We supply a large chain of museum and gift shops, which settles its range and order once a year. It wants a tin wind-up walking robot in the style of the 1950s for adult collectors. Buyers stand it on a shelf, pose its arms and now and then wind it by hand and let it walk across a table. Most returns of such goods come from rough hands in the shop: a leg twisted, an arm leaned on, a figure that falls over when it walks. Next year's order depends on how few come back.

The robot must stride with two separate legs, stay upright and be wound with its arms hanging. Its arms must stay at any angle they are set to. It runs indoors, on dry, level, smooth tables. It must look like a tin robot from every side, with no motor on view.

The maker is a tin-toy press shop. It has no welding or soldering, and assembly is by hand at benches with small presses.

| Need | Target or limit |
|---|---|
| Volume | 20,000 a year |
| Height | 200 to 260 mm |
| Width, arms hanging | 125 mm at most |
| Depth at full stride, arms hanging | 105 mm at most |
| Mass | 300 g at most |
| Walk on one full wind | 0.6 m at least |
| Pace when freshly wound | 30 to 60 mm/s |
| Torque to wind | 0.15 N m at most |
| Push on a foot, sideways or along the stride | 20 N, nothing bent |
| Push down on an arm at the shoulder | 10 N, nothing bent |
| Life | 2,000 full winds |

**Design reasoning**

## Staying upright on two legs

A figure some 230 mm tall has to stride without falling. If it lifts a foot, its mass centre must first move over the other one. With the inner rollers' treads 5 mm from the middle and the mass centre taken at 115 mm, that is a lean of 2.5° to each side in every cycle, timed by a spring whose pace falls. One missed beat and it falls.

So both feet stay down. Each rolls forward freely and locks backward. The foot that is pushed back grips, and the other rolls ahead.

A foot fixed to its leg would tilt with the stride and lift a roller 26 mm from the ankle by 3.9 mm. A link 12 mm behind the leg's axis, as long as the leg between its pivots (80 mm), keeps the sole level.

## From spring to stride

A crank with a 3 mm throw sits 20 mm above the hip, and its pin runs in a slot at the top of a leg lever. The leg swings asin(3/20) = 8.6° each way and the foot ±12 mm. The two cranks stand half a turn apart, so the body gains up to 2 × 24 = 48 mm per turn. Connecting rods would do the same with two more pieces and more pivots.

The mainspring is 8 × 0.25 mm strip, bent to 1100 MPa when solid: 1100 × 8 × 0.25² / 6 = 92 N mm. Through 50:10 teeth at an assumed 80% efficiency, the crank gets 14.7 N mm. That is 4.9 N at the pin and 1.0 to 1.4 N at the foot in mid-stroke, depending on whether the pin is below or above the crankshaft.

The spring gives 4.8 turns, so 24 crank turns. I estimate that walking needs a third of the full torque, which leaves about 16 useful turns. Twice a turn a ten-tooth ratchet may let its 10 mm rollers run back up to 3.1 mm before it locks, so they give 0.67 to 0.77 m.

Two more gear pairs, 40:8 and 30:8, turn a six-tooth star 18.75 times as fast as the crank. The star rocks a pallet whose inertia holds the crank near 60 rpm. No stop lever is needed: the user holds the legs while winding.

## Where the spring and key go

The hanging arm covers the side of the torso for 10.5 mm behind the shoulder axis. The winding arbor therefore sits 14.9 mm behind it, and the key's socket passes the arm's edge. The socket is 26 mm long, which carries the wing past the arm's outer face.

From there the torso's back is only 8.8 mm away, less than the radius of the solid spring (9.1 mm). The main wheel, 12.85 mm in radius, stands 3.8 mm out of the back. A window lets both through, and a back box covers them.

Winding must slip and running must drive. A spring disc on a square of the arbor has two tongues that ride out of the main wheel's windows one way and push on them the other way. A pressed collar shuts disc and wheel in with 0.1 mm of play.

## Legs that get twisted

The motor plates stand 14.8 mm apart between the legs, and one 4 mm rod through them carries both hips. A 20 N side push at the floor, 92 mm below, bends it with 1,840 N mm: 1,840 / 6.28 = 293 MPa. At the toe of a foot fully forward, 51.5 mm ahead of the rod, that becomes √(1,840² + 1,030²) = 2,109 N mm, or 336 MPa. I estimate that it yields at 395 MPa: about 27 N under the rod, 23.5 N at the toe.

Along the stride, at the end of the stroke, the crank cannot turn away. The pin then takes 20 × 80 / 19.8 = 81 N, 1.55 mm from its disc. Its 2 mm tail sees 81 × 1.55 / 0.785 = 160 MPa, and the crankshaft's 1.6 mm square end 81 × 2.55 / 0.683 = 302 MPa. With the leg 0.7 mm out in its side play, these become 232 and 385 MPa. In mid-stroke a slow push turns the crank, except against the drive when the spring is wound solid. Then up to 20 × 80 / 17 × 3 = 282 N mm reaches the crank pinion. That is 113 N on teeth that mesh over 0.8 mm, and they bend. The levelling link takes 20 N in compression and buckles at about 31 N (π²EI/L², 5.5 × 0.6 mm, 80 mm long).

## Arms that stay put

A coil spring presses each upper arm against a step of the shoulder rod with 21 N. Friction holds about 21 × 0.15 × (1.2 + 1.85) = 9.6 N mm. A 12 g arm held level, with its mass centre 40 mm out, needs 4.7 N mm. Elbows and wrists are rolled eyelets whose dished flanges press on the strips.

A 10 N push at the shoulder bends the 2.8 mm rod by at most 397 / 2.155 = 184 MPa beside the motor plate; the rod gives until it leans on the spacer, 0.1 mm away.

## A shell without screws

Sheet of 0.25 mm is thinner than one pitch of an M2 thread, so it holds no screw. The shells close with folded tabs. Torso and head are each two drawn halves, front and rear. A folded box would leave open corners in the most visible piece.

## Materials and processes

| Pieces | Material | Process | What it asks of the shape |
|---|---|---|---|
| Torso, head, feet, eyes, ears, disc, caps | DC01 tinplate, 0.25 mm | blank, draw, trim, pierce | rounded edges; 1.5° draft on the torso, 3.5° on the head |
| Back box, leg channels and plates | DC01 tinplate, 0.25 mm | stamp and fold | bend radii, open corners |
| Arms, motor plates, wheels, levers, foot frames | DC01, 0.5 to 1.2 mm | stamp | all holes in one die, so centres hold |
| Rods, shafts, axles, studs | C10C wire | cold heading | diameters that step down from a barrel or collar |
| Crank pins, rings, arbor collar | brass C260 | cold heading | short, plain shapes |
| Pinions | brass C360 | turn and hob | open ends for the hob |
| Mainspring, click, shoulder springs, antenna | spring steel | coil or stamp | generous bends |
| Pawls | phosphor bronze, 0.15 mm | stamp | one bend |
| Rollers | natural rubber | mould | parting in mid-tread |
| Key | DC01, 1 mm, case-hardened | stamp and fold | socket wrapped round a mandrel |

Bought in: brass eyelets for arms, hips and ankles, and tubular steel rivets for the feet. There is no cable, board or sensor.

## Building it, and opening it again

1. Press wheels and pinions on their shafts, stand the train and the shoulder rod in one motor plate, add the other and fold the cross plates' tangs.
2. Rivet on the cranks and fit the hip and link rods.
3. Build the feet and legs, hang them and press on the rings. The walk can be tested here, before the torso and head are on.
4. Close the head round eyes, ears and antenna, and clinch it to the rear torso.
5. Hang the shoulder spacers on their rod, tab the motor into the rear torso, fit the back box, slide in the front and spread the seam tabs.
6. Fit arms, springs, rings and caps.

Tabs survive few reopenings, so this is not a robot to service.

## Check against the brief

| Target | Verdict |
|---|---|
| 20,000 a year | not shown: press tools and headed wire suit it, but bench hours, cost and who heads, hobs and moulds are to be worked out |
| Height | met, 230 mm to the antenna's top (200 to 260) |
| Width | met, 111.4 mm over the shoulder caps (at most 125) |
| Depth at full stride | met, 68 + 24 = 92 mm (at most 105) |
| Mass | about 250 g estimated from sheet areas; to be weighed |
| Walk 0.6 m | to be tested; 0.67 to 0.77 m estimated |
| Pace | 42 to 48 mm/s at 60 rpm; to be tested, as the pallet sets it |
| Winding torque | about 0.11 N m with the click's drag; to be tested |
| 20 N on a foot | missed along the stride against a fully wound spring, where gear teeth bend; otherwise rod and link hold, the crankshaft's square ends are to be made thicker, and the leg's thin ears at the hip, the pressed rings and the motor's tangs are to be tested |
| 10 N at the shoulder | the rod holds, at 184 MPa or less against some 395; the spacer that it leans on is to be tested |
| Arms stay set | shoulder met by calculation; elbow and wrist to be tested |
| 2,000 winds | to be tested; the spring stays below 80% of its strength |
| Stay upright | both feet stay down; the mass centre's place between the rollers is to be worked out, and the walk tested |
| No motor on view | met on a table: the plates end 5 mm above the torso's floor, and the back box hides the wheel |

One weak spot I do not accept: there is no slipping clutch, so a sharp jerk on a leg in mid-stroke, or a push against the fully wound spring, goes into the gear teeth. Before release, the crank pinion and second wheel must be joined and made to slip together on the crankshaft, above the 92 × 10 / 50 = 18.4 N mm the spring can bring and below what the teeth bear, which is still to be worked out; a leg must then take 20 N against the fully wound spring. The model doesn't have this slipping clutch yet.

A second stays open: the crankshaft's square ends come, at 385 MPa, within a tenth of the estimated yield. They and their pivots must be made thicker before release.

Weak spots I accept: the hip rod has little in hand sideways. The last third of the wind is too weak to walk on, so the robot stops with it still in the spring.

design.py (build123d, millimetres) builds the pieces and their assembly, and ends with product, the parts list, where each made piece names the folder of its shop programs. Its other words: bodies: what moves as one, the first standing still; joins: how the copies of a body hold; joints: a tree, each at 0 in the pose drawn; stops: copies that meet at the end of a range; loops: pins that close a linkage; couples: gears, screws, belts and cables; followers: pushed along until they touch; rolls: how it runs on the floor; springs: their two ends; order: each copy with the way it comes from, and how far; show: about six seconds of the product at work; along: threaded on before the wire is fixed; beside: lies by the product; pushed: stays until it is moved on; bends: pressed aside as the other moves; yearly: how many are made in a year; spec: the ratings, loads, sizes and flows of such a product. Part 1 of 2:

FILE: design.py
"""Tin wind-up walking robot: a clockwork in a tabbed tinplate shell, shuffling on ratcheted rollers."""

from math import acos, asin, atan2, cos, degrees, hypot, pi, radians, sin, sqrt, tan

from build123d import *


ON_BASE = Align.CENTER, Align.CENTER, Align.MIN

# Tinplate and its tabs
TIN = 0.25
TAB_R = 0.2  # inside radius of a bent tab
TAB_W, TAB_L = 3, 2.5
SLOT_L, SLOT_W = 3.4, 0.8
SEAM_TAB_W, SEAM_TAB_L = 4, 4.3
WASHER_D, WASHER_T, WASHER_SLOT = 7, 0.5, (4.4, 0.8)

# Torso; heights are from the floor
TORSO_W, TORSO_D, TORSO_H, TORSO_TOP = 70.5, 48, 86, 168
TORSO_Z = TORSO_TOP - TORSO_H / 2
TORSO_CORNER, TORSO_EDGE, TORSO_DRAFT = 5.5, 4.5, 1.5
TOP_TAB_X, SIDE_TAB_Z = 26, 91.5
GAUGE_X, GAUGE_Z, GAUGE_D, METER, GAUGE_H = 15.5, 146.5, 20, (20, 14), 0.5
DISC_D, DISC_H, DISC_Z = 35, 1.2, 113
BOX_H, BOX_Z = 51, 125.5
BOX_W, BOX_D, BOX_R, BOX_TAB_PITCH = 52, 9, 0.5, 34
LEG_OPENING = (17, 19)  # width, and depth in each half; its ends catch a leg that is forced past its stride
KEYHOLE_D = 7.5
SPRING_WINDOW = (16, 20.5)  # the mainspring and its wheel reach through the back into the box

# Head
HEAD_W, HEAD_D, CHIN_Z, CROWN_Z, CROWN_R = 40.5, 35.5, 173.5, 221.5, 70
HEAD_CORNER, HEAD_EDGE, HEAD_DRAFT = 4.5, 3, 3.5
NECK_W, NECK_D, NECK_EDGE, NECK_BLEND = 33.5, 30.5, 2.5, 1
NECK_TAB_W = 6
NECK_TAB_X, NECK_BAR = 8, (13, 3)  # the two tabs behind, and the crossbar of the T-shaped one in front
EYE_X, EYE_Z, EYE_D, EYE_H = 9.2, 204.5, 13, 1.3
NOSE_Z, NOSE_W, NOSE_H, FACE_RELIEF = 192.5, 11.5, 10, 0.9
MOUTH_Z, MOUTH, MOUTH_GROOVE, GROOVE_DEPTH = 185.5, (22.5, 8.5), (16.5, 2.5), 0.7
EAR_Z, EAR_D, EAR_H, EAR_STEP_D, EAR_STEP, EAR_TAB_Y = 200.5, 17, 4.7, 11, 0.7, 10.5
WIRE_D, COIL_R, COIL_PITCH, COIL_TURNS, COIL_FAN = 0.6, 3.7, 1.6, 23, 1.1
COIL_LEG, COIL_HOOK, COIL_BEND, COIL_SHIFT = 6, 4, 1, -0.6
COIL_NOTCH_X, COIL_NOTCH = 18.9, (1, 0.4)  # the halves make an eye for each leg

# Arms
SHOULDER_Z, ARM_X, ARM_W, ARM_T = 152.5, 48, 21, 0.5
UPPER_ARM_L, FOREARM_L = 32, 33
CLAW_D, CLAW_PIVOT, JAW_D, JAW_AT, CLAW_TIP_R = 32, 10.5, 13, 10, 0.7
CUP_D, CUP_H, CUP_EDGE = 14, 7.2, 4.5
ROD_D = 2.8
ROD_BARREL_D, ROD_SEAT_D = 3.6, 3.1  # a pillar between the motor plates, with a knurled seat for each
ARM_SPRING = dict(wire=0.7, outer=4.4, active_coils=2.5, free_length=5.6, fitted_length=4.5)  # 21 N: 10 N mm of friction against the 5 of a level arm
ARM_EYELET = dict(bore=4.5, tube=5, head=9, dome=0.7, roll=7.5, grip=2 * ARM_T)
ARM_HOLE = ARM_EYELET["tube"] + 0.1  # the eyelet drops in before it is rolled
EYELET_SWELL, FLANGE_SPRING = 0.12, 0.1  # rolling swells the tube snug in its holes and flattens the dished flange, which presses back with some 20 N

# Legs
LEG_X, LEG_W, LEG_D, LEG_R = 16, 15, 32.5, 0.75
HIP_Z, ANKLE_Z = 92, 12
LEG_L = HIP_Z - ANKLE_Z
LEG_TOP, LEG_BOTTOM, LEG_EAR_R = 5.5, 3.5, (5, 3.5)  # walls end this short of hip and ankle, with an ear round each
LEG_TAB_Z, LEG_TAB_W, LEG_NOTCH = (32, 78), 4, 6
LAP_W, LAP_Z, LAP_GAP, LAP_R = 4, (22, 86), 0.15, 0.25
LEVER_W, LEVER_END_W, LEVER_T, JOGGLE, JOGGLE_AT, JOGGLE_ANGLE = 12, 7, 0.8, 2, 8, 30
LINK_Y, LINK_W, LINK_T = 12, 5.5, 0.6
HIP_EYELET = dict(bore=4.1, tube=4.6, head=7, dome=0.25, roll=6, grip=TIN + LEVER_T)
ANKLE_EYELET = dict(bore=2.1, tube=2.6, head=4.5, dome=0.25, roll=3.8, grip=TIN + LEVER_T)

# Feet
SOLE_W, SOLE_L, SOLE_Y, SOLE_Z, SOLE_RIM, SOLE_CORNER, SOLE_EDGE = 28, 68, -5.5, 1.5, 1.5, 3.6, 0.8
FOOT_TOP, FOOT_EDGE, FOOT_SLOPES = 19, 3, dict(toe=13, heel=9, side=5)
ANKLE_OPENING = (16.4, 36.4)
FOOT_TAB_Y = (-14, 7)
AXLE_Y = (-26, 21.5)
AXLE_D, RATCHET_SEAT_D, ROLLER_SEAT_D = {-1: 2.2, 1: 3}, 2.5, 1.8  # the journals at -x and +x differ, so each knurl passes every hole but its own
ROLLER_D, ROLLER_W, ROLLER_X, ROLLER_RIBS, ROLLER_GROOVE = 10, 3.2, 8.7, 20, 0.6
ROLLER_BORE, ROLLER_BOSS = 1.4, (4, 0.3)  # the rubber is stretched a quarter over its axle, and only its boss can touch the frame
ROLLER_WINDOW, PAWL_WINDOW, PAWL_DIP = (4.2, 9), (5.4, 9), 3
CHEEK_X, CHEEK_T, CHEEK_R = 8, 0.5, 3
RATCHET_R, RATCHET_T, RATCHET_TEETH = 3.4, 1, 10
PAWL_W, PAWL_T, PAWL_PAD, RIVET_Y = 4, 0.15, 6, (-9.5, 4.5)
PAWL_EYE, PAWL_BAR = (2, 2.8), 1.2  # a tooth stands in the eye and pulls on the bar at its end
FOOT_RIVET = dict(bore=1.4, tube=2, head=3.2, dome=0.3, roll=3, grip=TIN + CHEEK_T + PAWL_T)

# Pins and their fits
PIN_D, RUN_D, HIP_D = 2, 2.1, 4  # wire, its bearing hole, and the rod that the legs hang on
TIGHT, PLAY, POINT, LEAD = 0.05, 0.1, 0.2, 0.5  # LEAD: the length of the cone before a pressed seat
RING, HIP_RING, RING_L = dict(d=5, seat=1.5), dict(d=7, seat=2.5), 1.5  # each is pressed on a thinner knurled end, up to its shoulder
PIN_HEAD = (4, 0.7)
STUD_TAIL, CRANK_TAIL, CRANK_SQUARE = 1.5, 2, 1.6  # riveted tails, as swollen in their holes
PEEN_SPREAD, PEEN_H = 0.7, 0.35

# Clockwork; places are (y, z)
PLATE_X, PLATE_T, PLATE_FRONT, PLATE_Z, TOWER_R = 7.4, 0.6, -20, (87, 142), 5
MOUNT_Z, CROSS_W, TANG_W, TANG_L = (126, 145), 8, 4, 3
CROSS_AT, OIL_WINDOW_Z, OIL_WINDOW_D = [(-12, 134), (-12, 97)], (127, 142), 8
MODULE, SHIFT, BACKLASH, PRESSURE_ANGLE = 0.5, 0.3, 0.12, 20
MAIN_TEETH, CRANK_TEETH, SECOND_TEETH, THIRD_TEETH, PINION_TEETH = 50, 10, 40, 30, 8
WHEEL_T, CRANK_PINION_L, PINION_L = 0.8, 2.4, 4
MAIN_WINDOWS, MAIN_WINDOW, MAIN_WINDOW_R = 6, (4, 3.4), 6.8
CRANK_AT = (0, 112)
ARBOR_BEARING = -5  # from the crankshaft: the key goes in on the right, just behind the hanging arm
THROW, CRANK_D, CRANK_T, CRANK_X, CRANK_PIN_D, CRANK_PIN_L = 3, 11, 1, 8.6, 2.5, 3.5
CRANKSHAFT_D, CRANK_SEAT_D, CRANK_COLLAR_D, CRANK_PIVOT_D, CRANK_COLLAR_X = 2.6, 2.8, 3.6, 2.2, -1
SHAFT_D, SHAFT_SEAT_D, SHAFT_COLLAR_D, SHAFT_COLLAR_L, PIVOT_D, PIVOT_L = 1.5, 1.7, 2.6, 1, 1, 1.2
ARBOR_D, COLLAR_SEAT_D, WHEEL_SEAT_D, CLICK_SQUARE, HUB_D, HUB_X, ARBOR_END = 4, 4.2, 5.2, 4.3, 6.8, -1.6, -34
LIP_R, LIP_ANGLE = 1, 110  # the spring's lip, which lies round the nose of a step in the hub
KEY_SQUARE, KEY_SQUARE_L, KEY_POINT_D, SQUARE_R, COLLAR_D = 2.8, 8, 1.2, 0.4, 8
SPRING_W, SPRING_T, SPRING_X, SPRING_PITCH, SPRING_HALF_TURNS = 8, 0.25, -0.8, 0.52, 34
SPRING_STRESS, STEEL_MODULUS = 1100, 206000  # MPa; wound solid, no coil is bent beyond 80% of the strip's strength
SPRING_TAIL, SPRING_BEND, SPRING_HOOK = 5, 1.4, 4
CLICK_D, CLICK_T, TONGUE_W, TONGUE_L, TONGUE_GAP, TOE_L, TOE_ANGLE = 23, 0.3, 3, 7.5, 1, 2.6, 16
STAR_TEETH, STAR_R, STAR_ROOT_R, STAR_T, STAR_ROUND = 6, 5.5, 3, 1.2, 0.3
PALLET_REACH = 10
PALLET_HALF = [(2.4, -2.7), (5.3, -6.2), (4.4, -8.8), (6.5, -8.6), (7, -5.6), (2, 2.7)]

# Key
KEY_TUBE_L, KEY_NECK = 26, 3
KEY_T, KEY_SOCKET, KEY_R, KEY_SEAM = 1, 3, 0.5, 0.1
LOBE_R, LOBE_AT, WING_BACK, WING_BLEND = 6, (11.5, 10.5), 14, 2

CRANK_ANGLE = 157
ARM_ANGLES = {1: (-5, 12, 20), -1: (-6, 28, 15)}  # shoulder, elbow, wrist; 1 is the robot's left
KEY_PLACE = Location((-70.5, -61, 0), (0, 0, -21))


def polar(centre, r, angle):
    return centre[0] + r * cos(radians(angle)), centre[1] + r * sin(radians(angle))


def bearing_of(a, b):
    return degrees(atan2(b[1] - a[1], b[0] - a[0]))


def rise(angle):
    return tan(radians(angle))


PLATE_OUT = PLATE_X + PLATE_T
LEG_IN = LEG_X - LEG_W / 2
LINK_X = LEG_IN + TIN + PLAY
SOLE_TOP = SOLE_Z + TIN
AXLE_Z = ROLLER_D / 2
REAR_WALL = TORSO_D / 2 - TIN
ARBOR_AT = polar(CRANK_AT, MODULE * (MAIN_TEETH + CRANK_TEETH) / 2, ARBOR_BEARING)
THIRD_AT = polar(CRANK_AT, MODULE * (SECOND_TEETH + PINION_TEETH) / 2, 200)
ESCAPE_AT = polar(THIRD_AT, MODULE * (THIRD_TEETH + PINION_TEETH) / 2, 100)
PALLET_AT = polar(ESCAPE_AT, PALLET_REACH, 90)
CRANK_REACH = CRANK_AT[1] - HIP_Z
RATCHET_ROOT = RATCHET_R * cos(radians(360 / RATCHET_TEETH))
PAWL_Z = SOLE_TOP + CHEEK_T


# ---------------------------------------------------------------- sheet-metal features


def sheet_section(path, t=TIN, radii=TAB_R):
    """Sheet of thickness t on the middle line path, bent with these inside radii."""
    radii = radii if isinstance(radii, list) else [radii] * (len(path) - 2)
    with BuildSketch() as section:
        with BuildLine():
            if radii:
                FilletPolyline(*path, radius=[r + t / 2 for r in radii])
            else:
                Line(*path)
        trace(line_width=t)
    return section.sketch


def straightened(path, t=TIN, r=TAB_R, keep=2):
    """The path of a tab before it is bent over: straight on from its first points, and as long."""
    with BuildLine() as line:
        FilletPolyline(*path[keep - 2 :], radius=r + t / 2)
    length = line.wire().length
    root, way = Vector(path[keep - 2]), (Vector(path[keep - 1]) - Vector(path[keep - 2])).normalized()
    return [*path[: keep - 1], tuple(root + way * length)[:2]]


def tab(path, width, t=TIN, r=TAB_R, rounding=0.35):
    """A tab along path in XZ; its tip is rounded by this share of its width."""
    with BuildPart() as strip:
        with BuildSketch(Plane.XZ):
            add(sheet_section(path, t, r))
        extrude(amount=width / 2, both=True)
        tip = strip.faces().sort_by_distance((path[-1][0], 0, path[-1][1]))[0]
        fillet(tip.edges().sort_by(SortBy.LENGTH)[:2], rounding * width)
    return strip.part


def seam_tab(bent):
    """Leaves the rim of a wall whose outside is at x = 0, and folds back over the seam washer."""
    over = WASHER_T + TIN / 2
    path = [(-TIN / 2, 1), (-TIN / 2, TIN / 2), (over, TIN / 2), (over, SEAM_TAB_L)]
    return tab(path if bent else straightened(path, keep=3), SEAM_TAB_W, rounding=0.48)


def pressed_cup(wall, radii, tab_path, count, width=TAB_W):
    """A round pressing on the middle line wall, its rim at z = 0, with tabs that run on along tab_path."""
    with BuildPart() as shell:
        with BuildSketch(Plane.XZ):
            add(sheet_section(tab_path))
        revolve(axis=Axis.Z)
        with BuildSketch():
            with PolarLocations(0, count):
                Rectangle(DISC_D, width, align=(Align.MIN, Align.CENTER))
        extrude(amount=CUP_H, both=True, mode=Mode.INTERSECT)
        with BuildSketch(Plane.XZ):
            add(sheet_section(wall, TIN, radii))
        revolve(axis=Axis.Z)
    return shell.part


def clinched(r, depth, bent, way=-1):
    """A tab that goes down from a rim of radius r and turns under a face at this depth; way 1 is outward."""
    path = [(r, 0.2), (r, -depth - TIN / 2), (r + way * TAB_L, -depth - TIN / 2)]
    return path if bent else straightened(path)


def cut_through(outline, plane, depth):
    """What a punch of this outline takes out, from plane on."""
    with BuildPart() as slug:
        with BuildSketch(plane):
            add(outline)
        extrude(amount=depth)
    return slug.part


def slots(places, size=(SLOT_W, SLOT_L)):
    """Tab slots at (x, y) or (x, y, angle)."""
    with BuildSketch() as punches:
        with Locations(*[Location((p[0], p[1], 0), p[2] if len(p) > 2 else 0) for p in places]):
            RectangleRounded(*size, 0.15)
    return punches.sketch


def notches(places, width, depth, r=0.3):
    """Notches in a rim along y = 0, centred on these x."""
    with BuildSketch() as punches:
        with Locations(*[(x, depth) for x in places]):
            RectangleRounded(width, depth + r, r, align=(Align.CENTER, Align.MAX))
    return punches.sketch


# ---------------------------------------------------------------- torso: halves lie seam down, y up the body


def torso_form(inset, front):
    """The solid inside a torso half's skin, inset from its outside."""
    face = TORSO_D / 2 - inset
    shrink = inset * rise(22.5)
    with BuildPart() as form:
        with BuildSketch():
            RectangleRounded(TORSO_W - 2 * inset, TORSO_H - 2 * inset, TORSO_CORNER - inset)
        extrude(amount=face, taper=TORSO_DRAFT)
        fillet(form.edges().group_by(Axis.Z)[-1], TORSO_EDGE - inset)
        if front:
            with Locations((GAUGE_X, GAUGE_Z - TORSO_Z, face)):  # the round gauge stands proud
                Cone(GAUGE_D / 2 + GAUGE_H - shrink, GAUGE_D / 2 - GAUGE_H - shrink, GAUGE_H, align=ON_BASE)
            with BuildSketch(Plane.XY.offset(face)):  # the meter is sunk
                with Locations((-GAUGE_X, GAUGE_Z - TORSO_Z)):
                    RectangleRounded(*(v + 2 * (GAUGE_H + shrink) for v in METER), 2 + shrink)
            extrude(amount=-GAUGE_H, taper=60, mode=Mode.SUBTRACT)
    return form.part


def torso_notches(front):
    """Notches in the rim: at the sides for the shoulder rod and the spacers' hooks, and in the front half's top for the neck's T."""
    top = cut_through(notches([0], NECK_TAB_W + 0.3, NECK_D / 2 + 0.1), Plane.XZ, -TORSO_H)
    sides = cut_through(notches([SHOULDER_Z - TORSO_Z], TAB_W + 0.5, CUP_D / 2 + 0.2), Plane.YZ.offset(-TORSO_W), 2 * TORSO_W)
    return [top, sides] if front else [sides]


def torso_punchings(front):
    """Outlines punched into a half: tab slots and the spring's window in its face, the legs' openings, the keyhole and the neck's slots."""
    disc = [(*polar((0, DISC_Z - TORSO_Z), DISC_D / 2 - TIN / 2, a), a) for a in range(0, 360, 90)]
    box = [(x * (BOX_W - TIN) / 2, BOX_Z - TORSO_Z + z * BOX_TAB_PITCH / 2) for x in (-1, 1) for z in (-1, 1)]
    with BuildSketch() as face:
        add(slots(disc if front else box))
        if not front:
            add(slots([(x * (PLATE_X + PLATE_T / 2), z - TORSO_Z) for x in (-1, 1) for z in MOUNT_Z], (PLATE_T + 0.4, TANG_W + 0.3)))
            with Locations((0, ARBOR_AT[1] - TORSO_Z)):
                RectangleRounded(*SPRING_WINDOW, 0.5)
    with BuildSketch() as keyhole:
        with Locations((ARBOR_AT[1] - TORSO_Z, ARBOR_AT[0])):
            Circle(KEYHOLE_D / 2)
    punchings = [
        (face.sketch, Plane.XY.offset(TORSO_D / 2 - 2), 4),
        (notches([-LEG_X, LEG_X], *LEG_OPENING, 1), Plane.XZ.offset(TORSO_H / 2 - 2), 4),
    ]
    neck = slots([(x * NECK_TAB_X, (NECK_D - TIN) / 2) for x in (-1, 1)], (NECK_TAB_W + 0.3, SLOT_W))
    return punchings if front else [*punchings, (keyhole.sketch, Plane.YZ.offset(TORSO_W / 2 - 2), 4), (neck, Plane.XZ.offset(-TORSO_H / 2 - 2), 4)]


def torso_tabs(bent):
    places = [Location((side * TOP_TAB_X, TORSO_H / 2, 0), 90) for side in (-1, 1)] + [Location((side * TORSO_W / 2, SIDE_TAB_Z - TORSO_Z, 0), 90 - side * 90) for side in (-1, 1)]
    return [place * seam_tab(bent) for place in places]


def torso_half(front, bent):
    with BuildPart() as half:
        add(torso_form(0, front))
        add(torso_form(TIN, front), mode=Mode.SUBTRACT)
        add(torso_notches(front), mode=Mode.SUBTRACT)
        for punching in torso_punchings(front):
            add(cut_through(*punching), mode=Mode.SUBTRACT)
        add(torso_tabs(bent))
    return half.part


def make_torso_front(bent=True):
    return torso_half(True, bent)


def make_torso_rear(bent=True):
    return torso_half(False, bent)


def make_seam_washer():
    with BuildPart() as washer:
        with BuildSketch():
            Circle(WASHER_D / 2)
            RectangleRounded(*WASHER_SLOT, 0.25, mode=Mode.SUBTRACT)
        extrude(amount=WASHER_T)
    return washer.part


def disc_section(bent=True):
    r, top = (DISC_D - TIN) / 2, DISC_H - TIN / 2
    return [(0, top), (r, top), (r, 0)], [0.7], clinched(r, TIN, bent)


def make_chest_disc(bent=True):
    return pressed_cup(*disc_section(bent), 4)


BOX_GAP = BOX_R + TIN  # each wall stops this short of the corner


def box_tab(bent):
    return clinched(0, TIN, bent)


def make_back_box(bent=True):
    top = BOX_D - TIN / 2
    with BuildPart() as box:
        for plane, span, length in ((Plane.XZ, BOX_W, BOX_H), (Plane.YZ, BOX_H, BOX_W)):
            x = (span - TIN) / 2
            with BuildSketch(plane):
                add(sheet_section([(-x, 0), (-x, top), (x, top), (x, 0)], TIN, BOX_R))
            extrude(amount=length / 2 - BOX_GAP, both=True)
        for side in (-1, 1):
            with Locations(*[Location((side * (BOX_W - TIN) / 2, y * BOX_TAB_PITCH / 2, 0), 90 - side * 90) for y in (-1, 1)]):
                add(tab(box_tab(bent), TAB_W))
    return box.part


# ---------------------------------------------------------------- head: halves lie seam down, y up from the neck's rim

CHIN, CROWN = CHIN_Z - TORSO_TOP, CROWN_Z - TORSO_TOP
NECK_DROP = NECK_D / 2 * rise(TORSO_DRAFT)  # the rim follows the torso's top, which falls away from the seam
NECK_RUNOUT = 8  # drawn past the rim and trimmed off


def head_form(inset, front):
    """The solid inside a head half's skin, inset from its outside, with the neck drawn on past its rim."""
    face = HEAD_D / 2 - inset
    with BuildPart() as form:
        with BuildSketch() as outline:
            with Locations((0, CHIN + inset)):
                Rectangle(HEAD_W - 2 * inset, CROWN, align=(Align.CENTER, Align.MIN))
            with Locations((0, CROWN - CROWN_R)):
                Circle(CROWN_R - inset, mode=Mode.INTERSECT)
            fillet(outline.vertices(), HEAD_CORNER - inset)
        extrude(amount=face, taper=HEAD_DRAFT)
        fillet(form.edges().group_by(Axis.Z)[-1], HEAD_EDGE - inset)
        with BuildPart() as neck:
            with BuildSketch():
                with Locations((0, CHIN)):
                    RectangleRounded(NECK_W - 2 * inset, 2 * (CHIN + NECK_RUNOUT - inset), NECK_EDGE + 1 - inset)
            extrude(amount=NECK_D / 2 - inset)
            fillet(neck.edges().group_by(Axis.Z)[-1], NECK_EDGE - inset)
        throat = [e for e in form.edges(Select.NEW) if e.center().Z > 1]
        fillet(throat, NECK_BLEND + inset)
        if front:
            shrink = inset * rise(25)
            with BuildSketch(Plane.XY.offset(face)) as features:
                with Locations((0, NOSE_Z - TORSO_TOP)):
                    Polygon((-NOSE_W / 2, 0), (NOSE_W / 2, 0), (0, NOSE_H), align=None)
                with Locations((0, MOUTH_Z - TORSO_TOP)):
                    Rectangle(*MOUTH)
                fillet(features.vertices(), 1.3)
                if inset:
                    offset(amount=-shrink)
            extrude(amount=FACE_RELIEF, taper=45)
            with BuildSketch(Plane.XY.offset(face + FACE_RELIEF)):  # the groove between the lips
                with Locations((0, MOUTH_Z - TORSO_TOP)):
                    SlotOverall(*(v + 2 * shrink for v in MOUTH_GROOVE))
            extrude(amount=-GROOVE_DEPTH, taper=45, mode=Mode.SUBTRACT)
    return form.part


def head_notches(front):
    """Trimmed from the rim: a seat for each leg of the antenna, the end of the neck, and in the rear half a way in for the ears' hooks."""
    crown = cut_through(notches([-COIL_NOTCH_X, COIL_NOTCH_X], *COIL_NOTCH, 0.15), Plane.XZ.offset(-CROWN - 1), 8)
    neck = cut_through(notches([0], HEAD_W, HEAD_D), Plane.XZ.rotated((TORSO_DRAFT, 0, 0)), 2 * NECK_RUNOUT)
    ears = cut_through(notches([EAR_Z - TORSO_TOP], SLOT_L, EAR_TAB_Y + SLOT_W / 2), Plane.YZ.offset(-HEAD_W), 2 * HEAD_W)
    return [crown, neck] if front else [crown, neck, ears]


def face_punchings():
    """Tab slots in the front half: through its sides for the ears, and through its face for the eyes."""
    ears = slots([(EAR_Z - TORSO_TOP, EAR_TAB_Y, 90)])
    eyes = slots([(x * EYE_X, EYE_Z - TORSO_TOP + y * (EYE_D - TIN - 0.2) / 2, 90) for x in (-1, 1) for y in (-1, 1)])
    return [(ears, Plane.YZ.offset(-HEAD_W), 2 * HEAD_W), (eyes, Plane.XY.offset(HEAD_D / 2 - 1), 3)]


def neck_tee():
    """Flat in the neck's front wall: the torso's top slides in between the rim and the crossbar, which so bears on edge."""
    with BuildPart() as tee:
        with BuildSketch(Plane.XY.offset(NECK_D / 2 - TIN)):
            with Locations((0, -NECK_DROP - TIN - PLAY / 2)):
                RectangleRounded(*NECK_BAR, 0.8, align=(Align.CENTER, Align.MAX))
                Rectangle(NECK_TAB_W, NECK_BAR[1])
        extrude(amount=TIN)
    return tee.part


def head_tabs(front, bent):
    """The seam tab on the crown; at the neck the T in front, and behind two tabs that are clinched under the torso's top."""
    under = -NECK_DROP - 1.5 * TIN
    path = [(0, 0.2), (0, under), (TAB_L, under - TAB_L * rise(TORSO_DRAFT))]
    places = [Plane((x * NECK_TAB_X, 0, (NECK_D - TIN) / 2), x_dir=(0, 0, 1), z_dir=(0, 1, 0)) for x in (-1, 1)]
    neck = [neck_tee()] if front else [place * tab(path if bent else straightened(path), NECK_TAB_W) for place in places]
    return [Location((0, CROWN, 0), 90) * seam_tab(bent), *neck]


def head_half(front, bent):
    with BuildPart() as half:
        add(head_form(0, front))
        add(head_form(TIN, front), mode=Mode.SUBTRACT)
        add(head_notches(front), mode=Mode.SUBTRACT)
        if front:
            add([cut_through(*punching) for punching in face_punchings()], mode=Mode.SUBTRACT)
        add(head_tabs(front, bent))
    return half.part


def make_head_front(bent=True):
    return head_half(True, bent)


def make_head_rear(bent=True):
    return head_half(False, bent)


def eye_section(bent=True):
    r, top = (EYE_D - TIN) / 2, EYE_H - TIN / 2
    return [(0, top), (r, top), (r, 0)], [0.8], clinched(r, TIN, bent)


def make_eye(bent=True):
    return pressed_cup(*eye_section(bent), 2)


def ear_section(bent=True):
    """Both tabs are folded outward while the head is open: one grips the face half, and the rear half slides in over the other."""
    r, top = (EAR_D - TIN) / 2, EAR_H - TIN / 2
    wall = [(0, top), (EAR_STEP_D / 2 - EAR_STEP, top), (EAR_STEP_D / 2 + 0.2, top - EAR_STEP), (r, top - EAR_STEP - 0.2), (r, 0)]
    under = -EAR_TAB_Y * rise(HEAD_DRAFT) - 1.5 * TIN
    path = [(r, 0.8), (r, TIN / 2), (EAR_TAB_Y, TIN / 2), (EAR_TAB_Y, under), (EAR_TAB_Y + TAB_L, under - TAB_L * rise(HEAD_DRAFT))]
    return wall, [0.6, 0.6, 2], path if bent else straightened(path, keep=4)


def make_ear(bent=True):
    return pressed_cup(*ear_section(bent), 2)


COIL_ARCS = 52  # the coil is wound as this many plane arcs
ARCH_R = COIL_PITCH / radians(COIL_FAN)  # the underside of the coil follows this arc over the crown


def antenna_path():
    """A left-hand coil whose turns fan out over the crown, with a hooked leg down at each end; its origin is under its middle."""
    first = -0.75
    middle = (COIL_TURNS + first) / 2

    def on_coil(turns):
        fan, lift = radians(COIL_FAN * (middle - turns)), COIL_R * (1 - cos(radians(360 * turns)))
        return Vector((ARCH_R + lift) * sin(fan), COIL_R * (sin(radians(360 * turns)) - 1), (ARCH_R + lift) * cos(fan) - ARCH_R)

    def leg(top, knee):
        foot = Vector(knee.X, knee.Y, -COIL_LEG)
        with BuildLine() as line:
            FilletPolyline(top, knee, foot, foot - Vector(0, COIL_HOOK, 0), radius=COIL_BEND)
        return line.edges()

    at = on_coil(first)
    way = (on_coil(first + 0.01) - on_coil(first - 0.01)).normalized()
    edges = list(leg(at, at - way * COIL_BEND))
    for k in range(1, COIL_ARCS + 1):
        edges.append(Edge.make_tangent_arc(at, way, on_coil(first + (COIL_TURNS - first) * k / COIL_ARCS)))
        at, way = edges[-1] @ 1, edges[-1] % 1
    return Wire([*edges, *leg(at, at + way * COIL_R)])


def make_antenna():
    path = antenna_path()
    with BuildPart() as antenna:
        with BuildSketch(Plane(path @ 0, z_dir=path % 0)):
            Circle(WIRE_D / 2)
        sweep(path=path)
    return antenna.part


# ---------------------------------------------------------------- arms: strips hang along -y from their upper pivot


def shoulder_wall():
    r, top = (CUP_D - TIN) / 2, CUP_H - TIN / 2
    return [(0, top), (r, top), (r, 0)], [CUP_EDGE - TIN]


def spacer_section():
    return *shoulder_wall(), clinched((CUP_D - TIN) / 2, TIN + (CUP_D / 2 + TAB_L) * rise(TORSO_DRAFT), True, 1)


def make_shoulder_spacer():
    with BuildPart() as spacer:
        add(pressed_cup(*spacer_section(), 2))
        with Locations((0, 0, CUP_H)):
            Hole(ROD_D / 2 + PLAY)
    return spacer.part


def cap_section(bent=True):
    return *shoulder_wall(), clinched((CUP_D - TIN) / 2, ARM_T, bent)


def make_shoulder_cap(bent=True):
    return pressed_cup(*cap_section(bent), 2)


def arm_strip(length, upper_hole):
    with BuildSketch() as strip:
        with Locations((0, -length / 2)):
            SlotCenterToCenter(length, ARM_W, rotation=90)
        Circle(upper_hole / 2, mode=Mode.SUBTRACT)
        with Locations((0, -length)):
            Circle(ARM_HOLE / 2, mode=Mode.SUBTRACT)
    return strip.sketch


def make_upper_arm():
    with BuildPart() as arm:
        with BuildSketch():
            add(arm_strip(UPPER_ARM_L, RUN_D))
            add(slots([(0, y * (CUP_D - TIN - 0.2) / 2, 90) for y in (-1, 1)]), mode=Mode.SUBTRACT)
        extrude(amount=ARM_T)
    return arm.part


def make_forearm():
    with BuildPart() as arm:
        with BuildSketch():
            add(arm_strip(FOREARM_L, ARM_HOLE))
        extrude(amount=ARM_T)
    return arm.part


def make_claw():
    with BuildPart() as claw:
        with BuildSketch() as plate:
            with Locations((0, -CLAW_PIVOT)):
                Circle(CLAW_D / 2)
            with Locations((0, -CLAW_PIVOT - JAW_AT)):
                Circle(JAW_D / 2, mode=Mode.SUBTRACT)
            with Locations((0, -CLAW_PIVOT - JAW_AT - JAW_D / 2)):
                Circle(JAW_D / 4, mode=Mode.SUBTRACT)
            fillet(plate.vertices().group_by(Axis.Y)[0], CLAW_TIP_R)
            Circle(ARM_HOLE / 2, mode=Mode.SUBTRACT)
        extrude(amount=ARM_T)
    return claw.part


def eyelet(bore, tube, head, dome, roll, grip):
    """As rolled over: the flange lies on z = 0, the roll under z = -grip."""
    curl = min(dome, 0.45)
    with BuildPart() as set_eyelet:
        with BuildSketch(Plane.XZ) as section:
            corners = [(head / 2, dome), (bore / 2, dome), (bore / 2, -grip - curl), (roll / 2, -grip - curl)]
            Polygon((tube / 2, 0), (head / 2, 0), *corners, (roll / 2, -grip), (tube / 2, -grip), align=None)
            fillet(section.vertices().group_by(Axis.Y)[-1], 0.95 * dome)
            fillet(section.vertices().group_by(Axis.Y)[0], 0.95 * curl)
        revolve(axis=Axis.Z)
    return set_eyelet.part


def sprung_eyelet(bore, tube, head, dome, roll, grip):
    """As swollen and rolled over under z = -grip; its dished flange is drawn as it stands free, a little into the strip whose face is z = 0."""
    wall = (tube - bore) / 2
    r = (tube + EYELET_SWELL - wall) / 2
    under, top = -grip - wall / 2, dome - wall / 2
    with BuildPart() as set_eyelet:
        with BuildSketch(Plane.XZ):
            add(sheet_section([(roll / 2, under), (r, under), (r, top), (head / 2 - 1.5 * dome, top), (head / 2, wall / 2 - FLANGE_SPRING)], wall, [0.05, 0.2, 1]))
        revolve(axis=Axis.Z)
    return set_eyelet.part


def make_arm_eyelet():
    return sprung_eyelet(**ARM_EYELET)


def make_shoulder_spring():
    with BuildPart() as spring:
        Cylinder(ARM_SPRING["outer"] / 2, ARM_SPRING["fitted_length"], align=ON_BASE)
        Hole(ARM_SPRING["outer"] / 2 - ARM_SPRING["wire"])
    return spring.part


# ---------------------------------------------------------------- pins and shafts: along z, as (diameter, up to z) steps; two diameters make a cone


def stepped(start, steps, point=POINT):
    """A stepped pin from z = start, pointed at both ends."""
    with BuildPart() as pin:
        for d, end in steps:
            with Locations((0, 0, start)):
                if isinstance(d, tuple):
                    Cone(d[0] / 2, d[1] / 2, end - start, align=ON_BASE)
                else:
                    Cylinder(d / 2, end - start, align=ON_BASE)
            start = end
        if point:
            ends = pin.edges().group_by(Axis.Z)
            chamfer(ends[0] + ends[-1], point)
    return pin.part


def both_ways(steps):
    """Start and steps of a pin that has these steps from its middle to each end."""
    back = [(d[::-1] if isinstance(d, tuple) else d, -start) for (d, _), (_, start) in zip(steps[1:], steps)]
    return -steps[-1][1], back[::-1] + steps


def ring_seat(ring, shoulder):
    return ring["seat"], shoulder + RING_L + POINT


def rivet_tail(d, grip, bent):
    """Steps of a tail through sheet this thick, up from z = 0: peened over, or as long as that takes."""
    length = (grip * d**2 + PEEN_H * (d + PEEN_SPREAD) ** 2) / (d - PLAY) ** 2
    return [(d, grip), (d + PEEN_SPREAD, grip + PEEN_H)] if bent else [(d - PLAY, length)]


SHOULDER_RING_X = ARM_X + ARM_T + ARM_SPRING["fitted_length"]
HIP_RING_X = LEG_X + LEG_W / 2 + 2 * PLAY
LINK_RING_X = LINK_X + LINK_T + 2 * PLAY
ANKLE_PIN_L = 2 * (CHEEK_X + CHEEK_T + PLAY)
SHAFT_END = PLATE_X - PLAY
TRAIN_X = SHAFT_COLLAR_L - SHAFT_END  # pinion, star and pallet are all pressed up to the collar here
TRAIN_SEAT_END = TRAIN_X + STAR_T + PINION_L
STUD_SHOULDER = LINK_X + LINK_T + PLAY - (LEG_X - CHEEK_X)
SHOULDER_ROD = both_ways([(ROD_BARREL_D, PLATE_X), (ROD_SEAT_D, PLATE_OUT), ((ROD_SEAT_D, ROD_D), PLATE_OUT + LEAD), (ROD_D, ARM_X), (PIN_D, SHOULDER_RING_X), ring_seat(RING, SHOULDER_RING_X)])
HIP_ROD = both_ways([(HIP_D, HIP_RING_X - POINT), ((HIP_D, HIP_D - 2 * POINT), HIP_RING_X), ring_seat(HIP_RING, HIP_RING_X)])
LINK_ROD = both_ways([(PIN_D, LINK_RING_X), ring_seat(RING, LINK_RING_X)])
ANKLE_PIN = -PIN_HEAD[1], [(PIN_HEAD[0], 0), (PIN_D, ANKLE_PIN_L), ring_seat(RING, ANKLE_PIN_L)]
AXLE = -ROLLER_X - ROLLER_W, [
    (ROLLER_SEAT_D, -ROLLER_X),
    (AXLE_D[-1], -RATCHET_T - LEAD),
    ((AXLE_D[-1], RATCHET_SEAT_D), -RATCHET_T),
    (RATCHET_SEAT_D, RATCHET_T / 2),
    (AXLE_D[1], ROLLER_X),
    (ROLLER_SEAT_D, ROLLER_X + ROLLER_W),
]
TRAIN_SHAFT = -SHAFT_END - PIVOT_L, [
    (PIVOT_D, -SHAFT_END),
    (SHAFT_COLLAR_D, TRAIN_X),
    (SHAFT_SEAT_D, TRAIN_SEAT_END),
    ((SHAFT_SEAT_D, SHAFT_D), TRAIN_SEAT_END + LEAD),
    (SHAFT_D, SHAFT_END),
    (PIVOT_D, SHAFT_END + PIVOT_L),
]


def link_stud_steps(bent=True):
    return -STUD_SHOULDER - PIN_HEAD[1], [(PIN_HEAD[0], -STUD_SHOULDER), (PIN_D, 0), *rivet_tail(STUD_TAIL, CHEEK_T, bent)]


def crank_pin_steps(bent=True):
    return -CRANK_PIN_L, [(CRANK_PIN_D, 0), *rivet_tail(CRANK_TAIL, CRANK_T, bent)]


def make_shoulder_rod():
    return stepped(*SHOULDER_ROD)


def make_hip_rod():
    return stepped(*HIP_ROD)


def make_link_rod():
    return stepped(*LINK_ROD)


def make_axle():
    return stepped(*AXLE)


def make_ankle_pin():
    return stepped(*ANKLE_PIN)


def make_train_shaft():
    return stepped(*TRAIN_SHAFT)


def make_link_stud(bent=True):
    return stepped(*link_stud_steps(bent), POINT / 2)


def make_crank_pin(bent=True):
    return stepped(*crank_pin_steps(bent), POINT / 2)


def bush(d, seat, length):
    """Tight on a knurled seat; the small lead-in leaves a face to bear on the seat's shoulder."""
    with BuildPart() as ring:
        Cylinder(d / 2, length, align=ON_BASE)
        Hole((seat - TIGHT) / 2)
        bore, rim = ring.edges().filter_by(GeomType.CIRCLE).group_by(SortBy.RADIUS)
        chamfer(rim, POINT)
        chamfer(bore, POINT / 2)
    return ring.part


def make_ring():
    return bush(**RING, length=RING_L)


def make_hip_ring():
    return bush(**HIP_RING, length=RING_L)


# ---------------------------------------------------------------- legs: origin on the hip axis at the inner face, y up, z outward

LEG_SPAN = -LEG_L + LEG_BOTTOM, -LEG_TOP
LAP_Y = LEG_D / 2 + LAP_GAP + TIN / 2
LAP_SPANS = list(zip([LAP_Z[0], *(z + LEG_NOTCH / 2 for z in LEG_TAB_Z)], [*(z - LEG_NOTCH / 2 for z in LEG_TAB_Z), LAP_Z[1]]))
PIVOT_HOLES = HIP_D + PLAY, RUN_D
EYELET_HOLES = HIP_EYELET["tube"] + PLAY, ANKLE_EYELET["tube"] + PLAY


def leg_wall(width, holes):
    """A side wall of the leg, with an ear round the hip's hole and the ankle's."""
    with BuildSketch() as wall:
        with Locations((0, sum(LEG_SPAN) / 2)):
            Rectangle(width, LEG_SPAN[1] - LEG_SPAN[0])
        for y, r, hole in zip((0, -LEG_L), LEG_EAR_R, holes):
            with Locations((0, (y - LEG_L / 2) / 2)):
                SlotCenterToCenter(LEG_L / 2, 2 * r, rotation=90)
            with Locations((0, y)):
                Circle(hole / 2, mode=Mode.SUBTRACT)
        fillet([v for v in wall.vertices() if abs(v.X) < width / 4 and min(abs(v.Y - y) for y in LEG_SPAN) < 0.01], 1)
    return wall.sketch


def leg_tab(bent):
    path = [(0, 1), (0, -TIN / 2), (-TAB_L - 0.5, -TIN / 2)]
    return path if bent else straightened(path)


def make_leg_channel(bent=True):
    x, top = (LEG_D - TIN) / 2, LEG_W - TIN / 2
    with BuildPart() as channel:
        with BuildSketch(Plane.XZ.offset(LEG_TOP)):
            add(sheet_section([(-x, TIN), (-x, top), (x, top), (x, TIN)], TIN, LEG_R))
        extrude(amount=LEG_SPAN[1] - LEG_SPAN[0])
        with BuildSketch(Plane.XY.offset(LEG_W - TIN)):
            add(leg_wall(LEG_D - 2 * (LEG_R + TIN), PIVOT_HOLES))
        extrude(amount=TIN)
        for side in (-1, 1):
            with Locations(*[Location((side * x, z - HIP_Z, 0), 90 - side * 90) for z in LEG_TAB_Z]):
                add(tab(leg_tab(bent), LEG_TAB_W))
    return channel.part


LEG_PLATE_W = LEG_D - 2 * (TIN + TAB_R)


def make_leg_plate():
    with BuildPart() as plate:
        with BuildSketch():
            add(leg_wall(LEG_PLATE_W, EYELET_HOLES))
        extrude(amount=TIN)
        for low, high in LAP_SPANS:  # laps that close over the channel's edges
            with BuildSketch(Plane.XZ.offset(HIP_Z - high)):
                add(sheet_section([(-LAP_Y, LAP_W), (-LAP_Y, TIN / 2), (LAP_Y, TIN / 2), (LAP_Y, LAP_W)], TIN, LAP_R))
            extrude(amount=high - low)
        fillet(plate.edges().filter_by(Axis.X).group_by(Axis.Z)[-1], 1.2)
    return plate.part


LEVER_SLOT = CRANK_REACH - THROW - 0.5, CRANK_REACH + THROW + 0.5
JOGGLE_RUN = JOGGLE / rise(JOGGLE_ANGLE)


def lever_outline(stretch=0):
    """Widest from the crank to the hip, where it is bent most; stretch: how much longer the flat strip is than the joggled one."""
    with BuildSketch() as outline:
        top, wide, narrow = LEVER_SLOT[1] + stretch, LEVER_W / 2, LEVER_END_W / 2
        with BuildLine():
            Polyline((-wide, top), (-wide, 0), (-narrow, -LEG_L))
            ThreePointArc((-narrow, -LEG_L), (0, -LEG_L - narrow), (narrow, -LEG_L))
            Polyline((narrow, -LEG_L), (wide, 0), (wide, top))
            ThreePointArc((wide, top), (0, top + wide), (-wide, top))
        make_face()
        with Locations((0, CRANK_REACH + stretch)):
            SlotCenterToCenter(LEVER_SLOT[1] - LEVER_SLOT[0], CRANK_PIN_D + 2 * PLAY, rotation=90, mode=Mode.SUBTRACT)
        for y, hole in zip((0, -LEG_L), EYELET_HOLES):
            with Locations((0, y)):
                Circle(hole / 2, mode=Mode.SUBTRACT)
    return outline.sketch


def make_leg_lever():
    low, high = LEVER_T / 2, LEVER_T / 2 + JOGGLE
    with BuildPart() as lever:
        with BuildSketch(Plane.YZ):  # the joggle clears the crank disc
            add(sheet_section([(-LEG_L - LEVER_W, low), (JOGGLE_AT, low), (JOGGLE_AT + JOGGLE_RUN, high), (LEVER_SLOT[1] + LEVER_W, high)], LEVER_T, LEVER_T))
        extrude(amount=LEVER_W, both=True)
        with BuildSketch():
            add(lever_outline())
        extrude(amount=JOGGLE + LEVER_T, mode=Mode.INTERSECT)
    return lever.part


def make_hip_eyelet():
    return eyelet(**HIP_EYELET)


def make_ankle_eyelet():
    return eyelet(**ANKLE_EYELET)


def make_levelling_link():
    with BuildPart() as link:
        with BuildSketch():
            with Locations((0, -LEG_L / 2)):
                SlotCenterToCenter(LEG_L, LINK_W, rotation=90)
            with Locations((0, 0), (0, -LEG_L)):
                Circle(RUN_D / 2, mode=Mode.SUBTRACT)
        extrude(amount=LINK_T)
    return link.part


# ---------------------------------------------------------------- feet: origin on the floor under the ankle

FOOT_INSET = 0.6  # the shell stands inside the sole's rim
FOOT_W, FOOT_L = SOLE_W - 2 * FOOT_INSET, SOLE_L - 2 * FOOT_INSET
FOOT_TAB_X = (FOOT_W - TIN) / 2


def foot_form(inset):
    """The solid inside the foot shell's skin, inset from its outside; it stands on the sole."""
    height = FOOT_TOP - SOLE_TOP - inset
    toe, heel, side = (rise(FOOT_SLOPES[k]) * height for k in ("toe", "heel", "side"))
    front, back, x = SOLE_Y - FOOT_L / 2 + inset, SOLE_Y + FOOT_L / 2 - inset, FOOT_W / 2 - inset
    with BuildPart() as form:
        with BuildSketch(Plane.YZ):
            Polygon((front, SOLE_TOP), (back, SOLE_TOP), (back - heel, SOLE_TOP + height), (front + toe, SOLE_TOP + height), align=None)
        extrude(amount=FOOT_W, both=True)
        with BuildSketch(Plane.XZ):
            Polygon((-x, SOLE_TOP), (x, SOLE_TOP), (x - side, SOLE_TOP + height), (side - x, SOLE_TOP + height), align=None)
        extrude(amount=FOOT_L, both=True, mode=Mode.INTERSECT)
        fillet([e for e in form.edges() if e.center().Z > SOLE_TOP + 1], FOOT_EDGE - inset)
    return form.part


def foot_tabs(bent):
    return [Location((side * FOOT_TAB_X, y, SOLE_TOP), 90 - side * 90) * tab(clinched(0, TIN, bent), TAB_W) for side in (-1, 1) for y in FOOT_TAB_Y]


def ankle_punching():
    with BuildSketch() as opening:
        RectangleRounded(*ANKLE_OPENING, 0.5)
    return opening.sketch, Plane.XY.offset(FOOT_TOP - 1), 2


def make_foot_shell(bent=True):
    with BuildPart() as shell:
        add(foot_form(0))
        add(foot_form(TIN), mode=Mode.SUBTRACT)
        add(cut_through(*ankle_punching()), mode=Mode.SUBTRACT)
        add(foot_tabs(bent))
    return shell.part


def sole_form(inset, top=SOLE_Z + SOLE_RIM):
    with BuildPart() as form:
        with BuildSketch(Plane.XY.offset(SOLE_Z + inset)):
            with Locations((0, SOLE_Y)):
                RectangleRounded(SOLE_W - 2 * inset, SOLE_L - 2 * inset, SOLE_CORNER - inset)
        extrude(amount=top - SOLE_Z - inset)
        fillet(form.edges().group_by(Axis.Z)[0], SOLE_EDGE - inset)
    return form.part


def sole_punchings():
    with BuildSketch() as punches:
        add(slots([(x * (FOOT_TAB_X - 0.15), y) for x in (-1, 1) for y in FOOT_TAB_Y]))
        with Locations(*[(x * (ROLLER_X + ROLLER_W / 2), y) for x in (-1, 1) for y in AXLE_Y]):
            RectangleRounded(*ROLLER_WINDOW, 0.5)
        with Locations((0, AXLE_Y[0] + PAWL_DIP / 2), (0, AXLE_Y[1] - PAWL_DIP / 2)):  # for the ratchet wheels, and the tongue under the front one
            RectangleRounded(PAWL_WINDOW[0], PAWL_WINDOW[1] + PAWL_DIP, 0.5)
        with Locations(*[(0, y) for y in RIVET_Y]):
            Circle(RUN_D / 2)
    return punches.sketch, Plane.XY, SOLE_Z + SOLE_TOP


def make_sole():
    with BuildPart() as sole:
        add(sole_form(0))
        add(sole_form(TIN), mode=Mode.SUBTRACT)
        add(cut_through(*sole_punchings()), mode=Mode.SUBTRACT)
    return sole.part


FRAME_Y = AXLE_Y[0] - 6.5, AXLE_Y[1] + 4.5


def cheek_outline(low, side=None):
    """A cheek of the foot frame in (y, z), from the height low up; with the axles' holes of this side."""
    with BuildSketch() as cheek:
        shoulder, top = AXLE_Z + CHEEK_R, ANKLE_Z + CHEEK_R
        Polygon((FRAME_Y[0], low), (FRAME_Y[1], low), (FRAME_Y[1], shoulder), (LINK_Y + CHEEK_R, top), (-CHEEK_R, top), (-3 * CHEEK_R, shoulder), (FRAME_Y[0], shoulder), align=None)
        fillet([v for v in cheek.vertices() if v.Y > low + 1], 2)
        for at, d in (((0, ANKLE_Z), RUN_D), ((LINK_Y, ANKLE_Z), STUD_TAIL)):
            with Locations(at):
                Circle(d / 2, mode=Mode.SUBTRACT)
        if side:
            add(axle_holes(side), mode=Mode.SUBTRACT)
    return cheek.sketch


def axle_holes(side):
    with BuildSketch() as holes:
        with Locations(*[(y, AXLE_Z) for y in AXLE_Y]):
            Circle((AXLE_D[side] + PLAY) / 2)
    return holes.sketch

def frame_floor_punchings():
    """Each window lets a forked anvil back its ratchet wheel while the axle is pressed in; the front one lets the pawl's tongue dip."""
    with BuildSketch() as punches:
        for start, end in ((AXLE_Y[0] - PAWL_WINDOW[1] / 2, RIVET_Y[0] - PAWL_PAD / 2), (AXLE_Y[1] - PAWL_WINDOW[1] / 2, FRAME_Y[1] - 1)):
            with Locations((0, (start + end) / 2)):
                RectangleRounded(PAWL_WINDOW[0], end - start, 0.5)
        with Locations(*[(0, y) for y in RIVET_Y]):
            Circle(RUN_D / 2)
    return punches.sketch


def make_foot_frame():
    x, floor = CHEEK_X + CHEEK_T / 2, SOLE_TOP + CHEEK_T / 2
    with BuildPart() as frame:
        with BuildSketch(Plane.XZ):
            add(sheet_section([(-x, FOOT_TOP), (-x, floor), (x, floor), (x, FOOT_TOP)], CHEEK_T, CHEEK_T / 2))
        extrude(amount=SOLE_L, both=True)
        with BuildSketch(Plane.YZ):
            add(cheek_outline(0))
        extrude(amount=SOLE_W, both=True, mode=Mode.INTERSECT)
        add([cut_through(axle_holes(side), Plane.YZ, side * SOLE_W) for side in AXLE_D], mode=Mode.SUBTRACT)
        add(cut_through(frame_floor_punchings(), Plane.XY, AXLE_Z), mode=Mode.SUBTRACT)
    return frame.part


PAWL_KNEE = RIVET_Y[1] + PAWL_PAD / 2 - 0.5, PAWL_Z + PAWL_T / 2
PAWL_SPAN = hypot(AXLE_Y[1] - PAWL_KNEE[0], AXLE_Z - PAWL_KNEE[1])
PAWL_PRESS = PAWL_Z + PAWL_T - (AXLE_Z - RATCHET_ROOT)  # each tongue stands this far into its ratchet, and so presses on it
PAWL_LIFT = asin((RATCHET_ROOT + PAWL_T / 2 - PAWL_PRESS) / PAWL_SPAN)
PAWL_ANGLE = bearing_of(PAWL_KNEE, (AXLE_Y[1], AXLE_Z)) + degrees(PAWL_LIFT)
PAWL_REAR_L = PAWL_SPAN * cos(PAWL_LIFT) + PLAY + PAWL_BAR
PAWL_FRONT_Y = AXLE_Y[0] - PLAY - PAWL_BAR


def pawl_outline(slope=0):
    """Seen from above, with the rear tongue raised by slope."""
    short = cos(radians(slope))
    with BuildSketch() as outline:
        with Locations((0, PAWL_FRONT_Y)):
            Rectangle(PAWL_W, PAWL_KNEE[0] + PAWL_REAR_L * short - PAWL_FRONT_Y, align=(Align.CENTER, Align.MIN))
        with Locations((0, sum(RIVET_Y) / 2)):
            RectangleRounded(PAWL_PAD, RIVET_Y[1] - RIVET_Y[0] + PAWL_W, 1)
        with Locations((0, PAWL_FRONT_Y + PAWL_BAR + PAWL_EYE[1] / 2)):
            RectangleRounded(*PAWL_EYE, 0.2, mode=Mode.SUBTRACT)
        with Locations((0, PAWL_KNEE[0] + (PAWL_REAR_L - PAWL_BAR - PAWL_EYE[1] / 2) * short)):
            RectangleRounded(PAWL_EYE[0], PAWL_EYE[1] * short, 0.2, mode=Mode.SUBTRACT)
        with Locations(*[(0, y) for y in RIVET_Y]):
            Circle(RUN_D / 2, mode=Mode.SUBTRACT)
    return outline.sketch


def make_pawl():
    """One tongue lies under the front ratchet and one over the rear: both roll forward only, and pull their tongue when they lock, so it cannot buckle."""
    with BuildPart() as pawl:
        with BuildSketch(Plane.YZ):
            add(sheet_section([(PAWL_FRONT_Y, PAWL_KNEE[1]), PAWL_KNEE, polar(PAWL_KNEE, PAWL_REAR_L, PAWL_ANGLE)], PAWL_T, 1))
        extrude(amount=PAWL_PAD, both=True)
        with BuildSketch():
            add(pawl_outline(PAWL_ANGLE))
        extrude(amount=ANKLE_Z, mode=Mode.INTERSECT)
    return pawl.part


def make_ratchet_wheel():
    pitch = 360 / RATCHET_TEETH
    with BuildPart() as wheel:
        with BuildSketch():
            Polygon(*[polar((0, 0), r, k * pitch) for k in range(RATCHET_TEETH) for r in (RATCHET_ROOT, RATCHET_R)], align=None)
            Circle((RATCHET_SEAT_D - TIGHT) / 2, mode=Mode.SUBTRACT)
        extrude(amount=RATCHET_T)
    return wheel.part


def make_roller():
    with BuildPart() as roller:
        with Locations((0, 0, ROLLER_BOSS[1])):
            Cylinder(ROLLER_D / 2, ROLLER_W - 2 * ROLLER_BOSS[1], align=ON_BASE)
        chamfer(roller.edges().filter_by(GeomType.CIRCLE), ROLLER_GROOVE)
        Cylinder(ROLLER_BOSS[0] / 2, ROLLER_W, align=ON_BASE)
        Hole(ROLLER_BORE / 2)
        chamfer(roller.edges().filter_by(GeomType.CIRCLE).group_by(SortBy.RADIUS)[0], POINT)
        with PolarLocations(ROLLER_D / 2, ROLLER_RIBS, 180 / ROLLER_RIBS):
            Hole(ROLLER_GROOVE / 2)
    return roller.part


def make_foot_rivet():
    return eyelet(**FOOT_RIVET)


# ---------------------------------------------------------------- clockwork: flat pieces are drawn in (y, z) and stack along x

SPRING_ROOT = (HUB_D + SPRING_T) / 2  # the first half turn hugs the hub
SPRING_CURL = 2 * SPRING_STRESS / (STEEL_MODULUS * SPRING_T)  # the curvature that winding adds, 1/mm


def solid_radius(length):
    """Where the strip lies, this far from its inner end, when it is wound solid."""
    return sqrt(SPRING_ROOT**2 + length * SPRING_T / pi)


def spring_radii():
    """The half turns of the free spring: none is flatter by more than the curl than it lies when solid, nor further than a pitch from the last turn."""
    radii = []
    for k in range(SPRING_HALF_TURNS):
        by_stress = 1 / (1 / solid_radius(pi * sum(radii)) - SPRING_CURL * min(k / 2, 1))
        radii.append(min(by_stress, radii[-1] + SPRING_PITCH / 2) if k > 2 else by_stress)
    return radii


SPRING_L = pi * sum(spring_radii())
WIND_TURNS = (solid_radius(SPRING_L) - SPRING_ROOT) / SPRING_T - SPRING_HALF_TURNS / 2  # then the solid spring stops the key
NOSE_AT = LIP_R, sqrt((HUB_D / 2 - LIP_R) ** 2 - LIP_R**2)  # the nose joins the hub's round to the step's radial wall, and ends on the step's floor
NOSE_ANGLE = bearing_of((0, 0), NOSE_AT)
SPRING_START, SPRING_HEADING = polar(NOSE_AT, LIP_R + SPRING_T / 2, NOSE_ANGLE + LIP_ANGLE), polar((0, 0), 1, NOSE_ANGLE + LIP_ANGLE - 90)
SPRING_MOVES = [  # (angle to the left, radius) or (straight length)
    (-LIP_ANGLE, LIP_R + SPRING_T / 2),
    (-90 - NOSE_ANGLE, SPRING_ROOT),
    *[(-180, r) for r in spring_radii()[1:]],
    (SPRING_TAIL,),
    (180, SPRING_BEND),
    (SPRING_HOOK,),
]


def spring_line():
    at, way = Vector(SPRING_START), Vector(SPRING_HEADING)
    with BuildLine() as line:
        for move in SPRING_MOVES:
            edge = Line(at, at + way * move[0]) if len(move) == 1 else JernArc(at, way, move[1], move[0])
            at, way = edge @ 1, edge % 1
    return line.line, at


def make_mainspring():
    """Its inner end hugs the hub and hooks its lip over the step; its outer end is hooked round a cross plate."""
    with BuildPart() as spring:
        with BuildSketch():
            trace(spring_line()[0], SPRING_T)
        extrude(amount=SPRING_W)
    return spring.part


SPRING_END = ARBOR_AT[0] + spring_line()[1].X, ARBOR_AT[1] + spring_line()[1].Y
HOOK_EDGE = SPRING_END[0] + SPRING_HOOK + sqrt((SPRING_BEND - SPRING_T / 2) ** 2 - (PLATE_T / 2) ** 2)
CROSS_PLACES = [(HOOK_EDGE - CROSS_W / 2, SPRING_END[1] - SPRING_BEND), *CROSS_AT]  # the first holds the spring's hook


def tang(way, depth, bent):
    """Goes out along +x from an edge, through a sheet this deep, and is bent over toward way."""
    path = [(-1, 0), (depth + PLATE_T / 2, 0), (depth + PLATE_T / 2, way * TANG_L)]
    return path if bent else straightened(path, PLATE_T, PLATE_T / 2)


def plate_outline():
    with BuildSketch() as outline:
        top = SHOULDER_Z + TOWER_R
        Polygon((PLATE_FRONT, PLATE_Z[0] + 12), (-8, PLATE_Z[0]), (LINK_Y + 6, PLATE_Z[0]), (REAR_WALL, PLATE_Z[0] + 12), (REAR_WALL, MOUNT_Z[1] + TOWER_R), (TOWER_R, top), (-TOWER_R, top), (PLATE_FRONT, PLATE_Z[1]), align=None)
        fillet(outline.vertices(), 3)
        for at, d in ((ARBOR_AT, ARBOR_D + PLAY), (CRANK_AT, CRANK_PIVOT_D + PLAY), ((0, HIP_Z), HIP_D + PLAY), ((LINK_Y, HIP_Z), RUN_D), ((0, SHOULDER_Z), ROD_SEAT_D - TIGHT)):
            with Locations(at):
                Circle(d / 2, mode=Mode.SUBTRACT)
        with Locations(THIRD_AT, ESCAPE_AT, PALLET_AT):
            Circle((PIVOT_D + PLAY) / 2, mode=Mode.SUBTRACT)
        with Locations(*[(0, z) for z in OIL_WINDOW_Z]):
            Circle(OIL_WINDOW_D / 2, mode=Mode.SUBTRACT)
        add(slots(CROSS_PLACES, (TANG_W + PLAY, PLATE_T + 0.3)), mode=Mode.SUBTRACT)
    return outline.sketch


def make_motor_plate(bent=True):
    """Its origin is on the crankshaft."""
    with BuildPart() as plate:
        with BuildSketch():
            with Locations((-CRANK_AT[0], -CRANK_AT[1])):
                add(plate_outline())
        extrude(amount=PLATE_T)
        with Locations(*[(REAR_WALL - CRANK_AT[0], z - CRANK_AT[1], PLATE_T / 2) for z in MOUNT_Z]):
            add(tab(tang(1, TIN, bent), TANG_W, PLATE_T, PLATE_T / 2))
    return plate.part


def make_cross_plate(bent=True):
    with BuildPart() as plate:
        Box(2 * PLATE_X, CROSS_W, PLATE_T)
        with PolarLocations(PLATE_X, 2):
            add(tab(tang(1, PLATE_T, bent), TANG_W, PLATE_T, PLATE_T / 2))
    return plate.part


def gear_outline(teeth, shift, thinning):
    """Involute teeth, the first on +x; the flanks are radial below the base circle."""
    pitch_r = MODULE * teeth / 2
    base_r, tip_r, root_r = pitch_r * cos(radians(PRESSURE_ANGLE)), pitch_r + MODULE * (1 + shift), pitch_r - MODULE * (1.25 - shift)

    def involute(r):
        return degrees(tan(acos(base_r / r)) - acos(base_r / r))

    half = 90 / teeth + degrees((shift * MODULE * rise(PRESSURE_ANGLE) - thinning / 2) / pitch_r) + involute(pitch_r)
    low = max(base_r, root_r)
    flank = [(r, half - involute(r)) for r in (low, (low + tip_r) / 2, tip_r)]
    with BuildSketch() as outline:
        with BuildLine():
            for k in range(teeth):
                centre, foot = 360 * k / teeth, flank[0][1]
                for side in (-1, 1):
                    ThreePointArc(*[polar((0, 0), r, centre + side * a) for r, a in flank])
                    if root_r < low:
                        Line(*[polar((0, 0), r, centre + side * foot) for r in (root_r, low)])
                Line(*[polar((0, 0), tip_r, centre + side * flank[2][1]) for side in (-1, 1)])
                Line(polar((0, 0), root_r, centre + foot), polar((0, 0), root_r, centre + 360 / teeth - foot))
        make_face()
    return outline.sketch


def gear_wheel(teeth, bore, holes, hole, hole_r):
    """hole: a diameter, or the size of a window with straight sides."""
    with BuildPart() as wheel:
        with BuildSketch():
            add(gear_outline(teeth, -SHIFT, BACKLASH))
            Circle(bore / 2, mode=Mode.SUBTRACT)
            with PolarLocations(hole_r, holes):
                if isinstance(hole, tuple):
                    RectangleRounded(*hole, SQUARE_R, mode=Mode.SUBTRACT)
                else:
                    Circle(hole / 2, mode=Mode.SUBTRACT)
        extrude(amount=WHEEL_T)
    return wheel.part
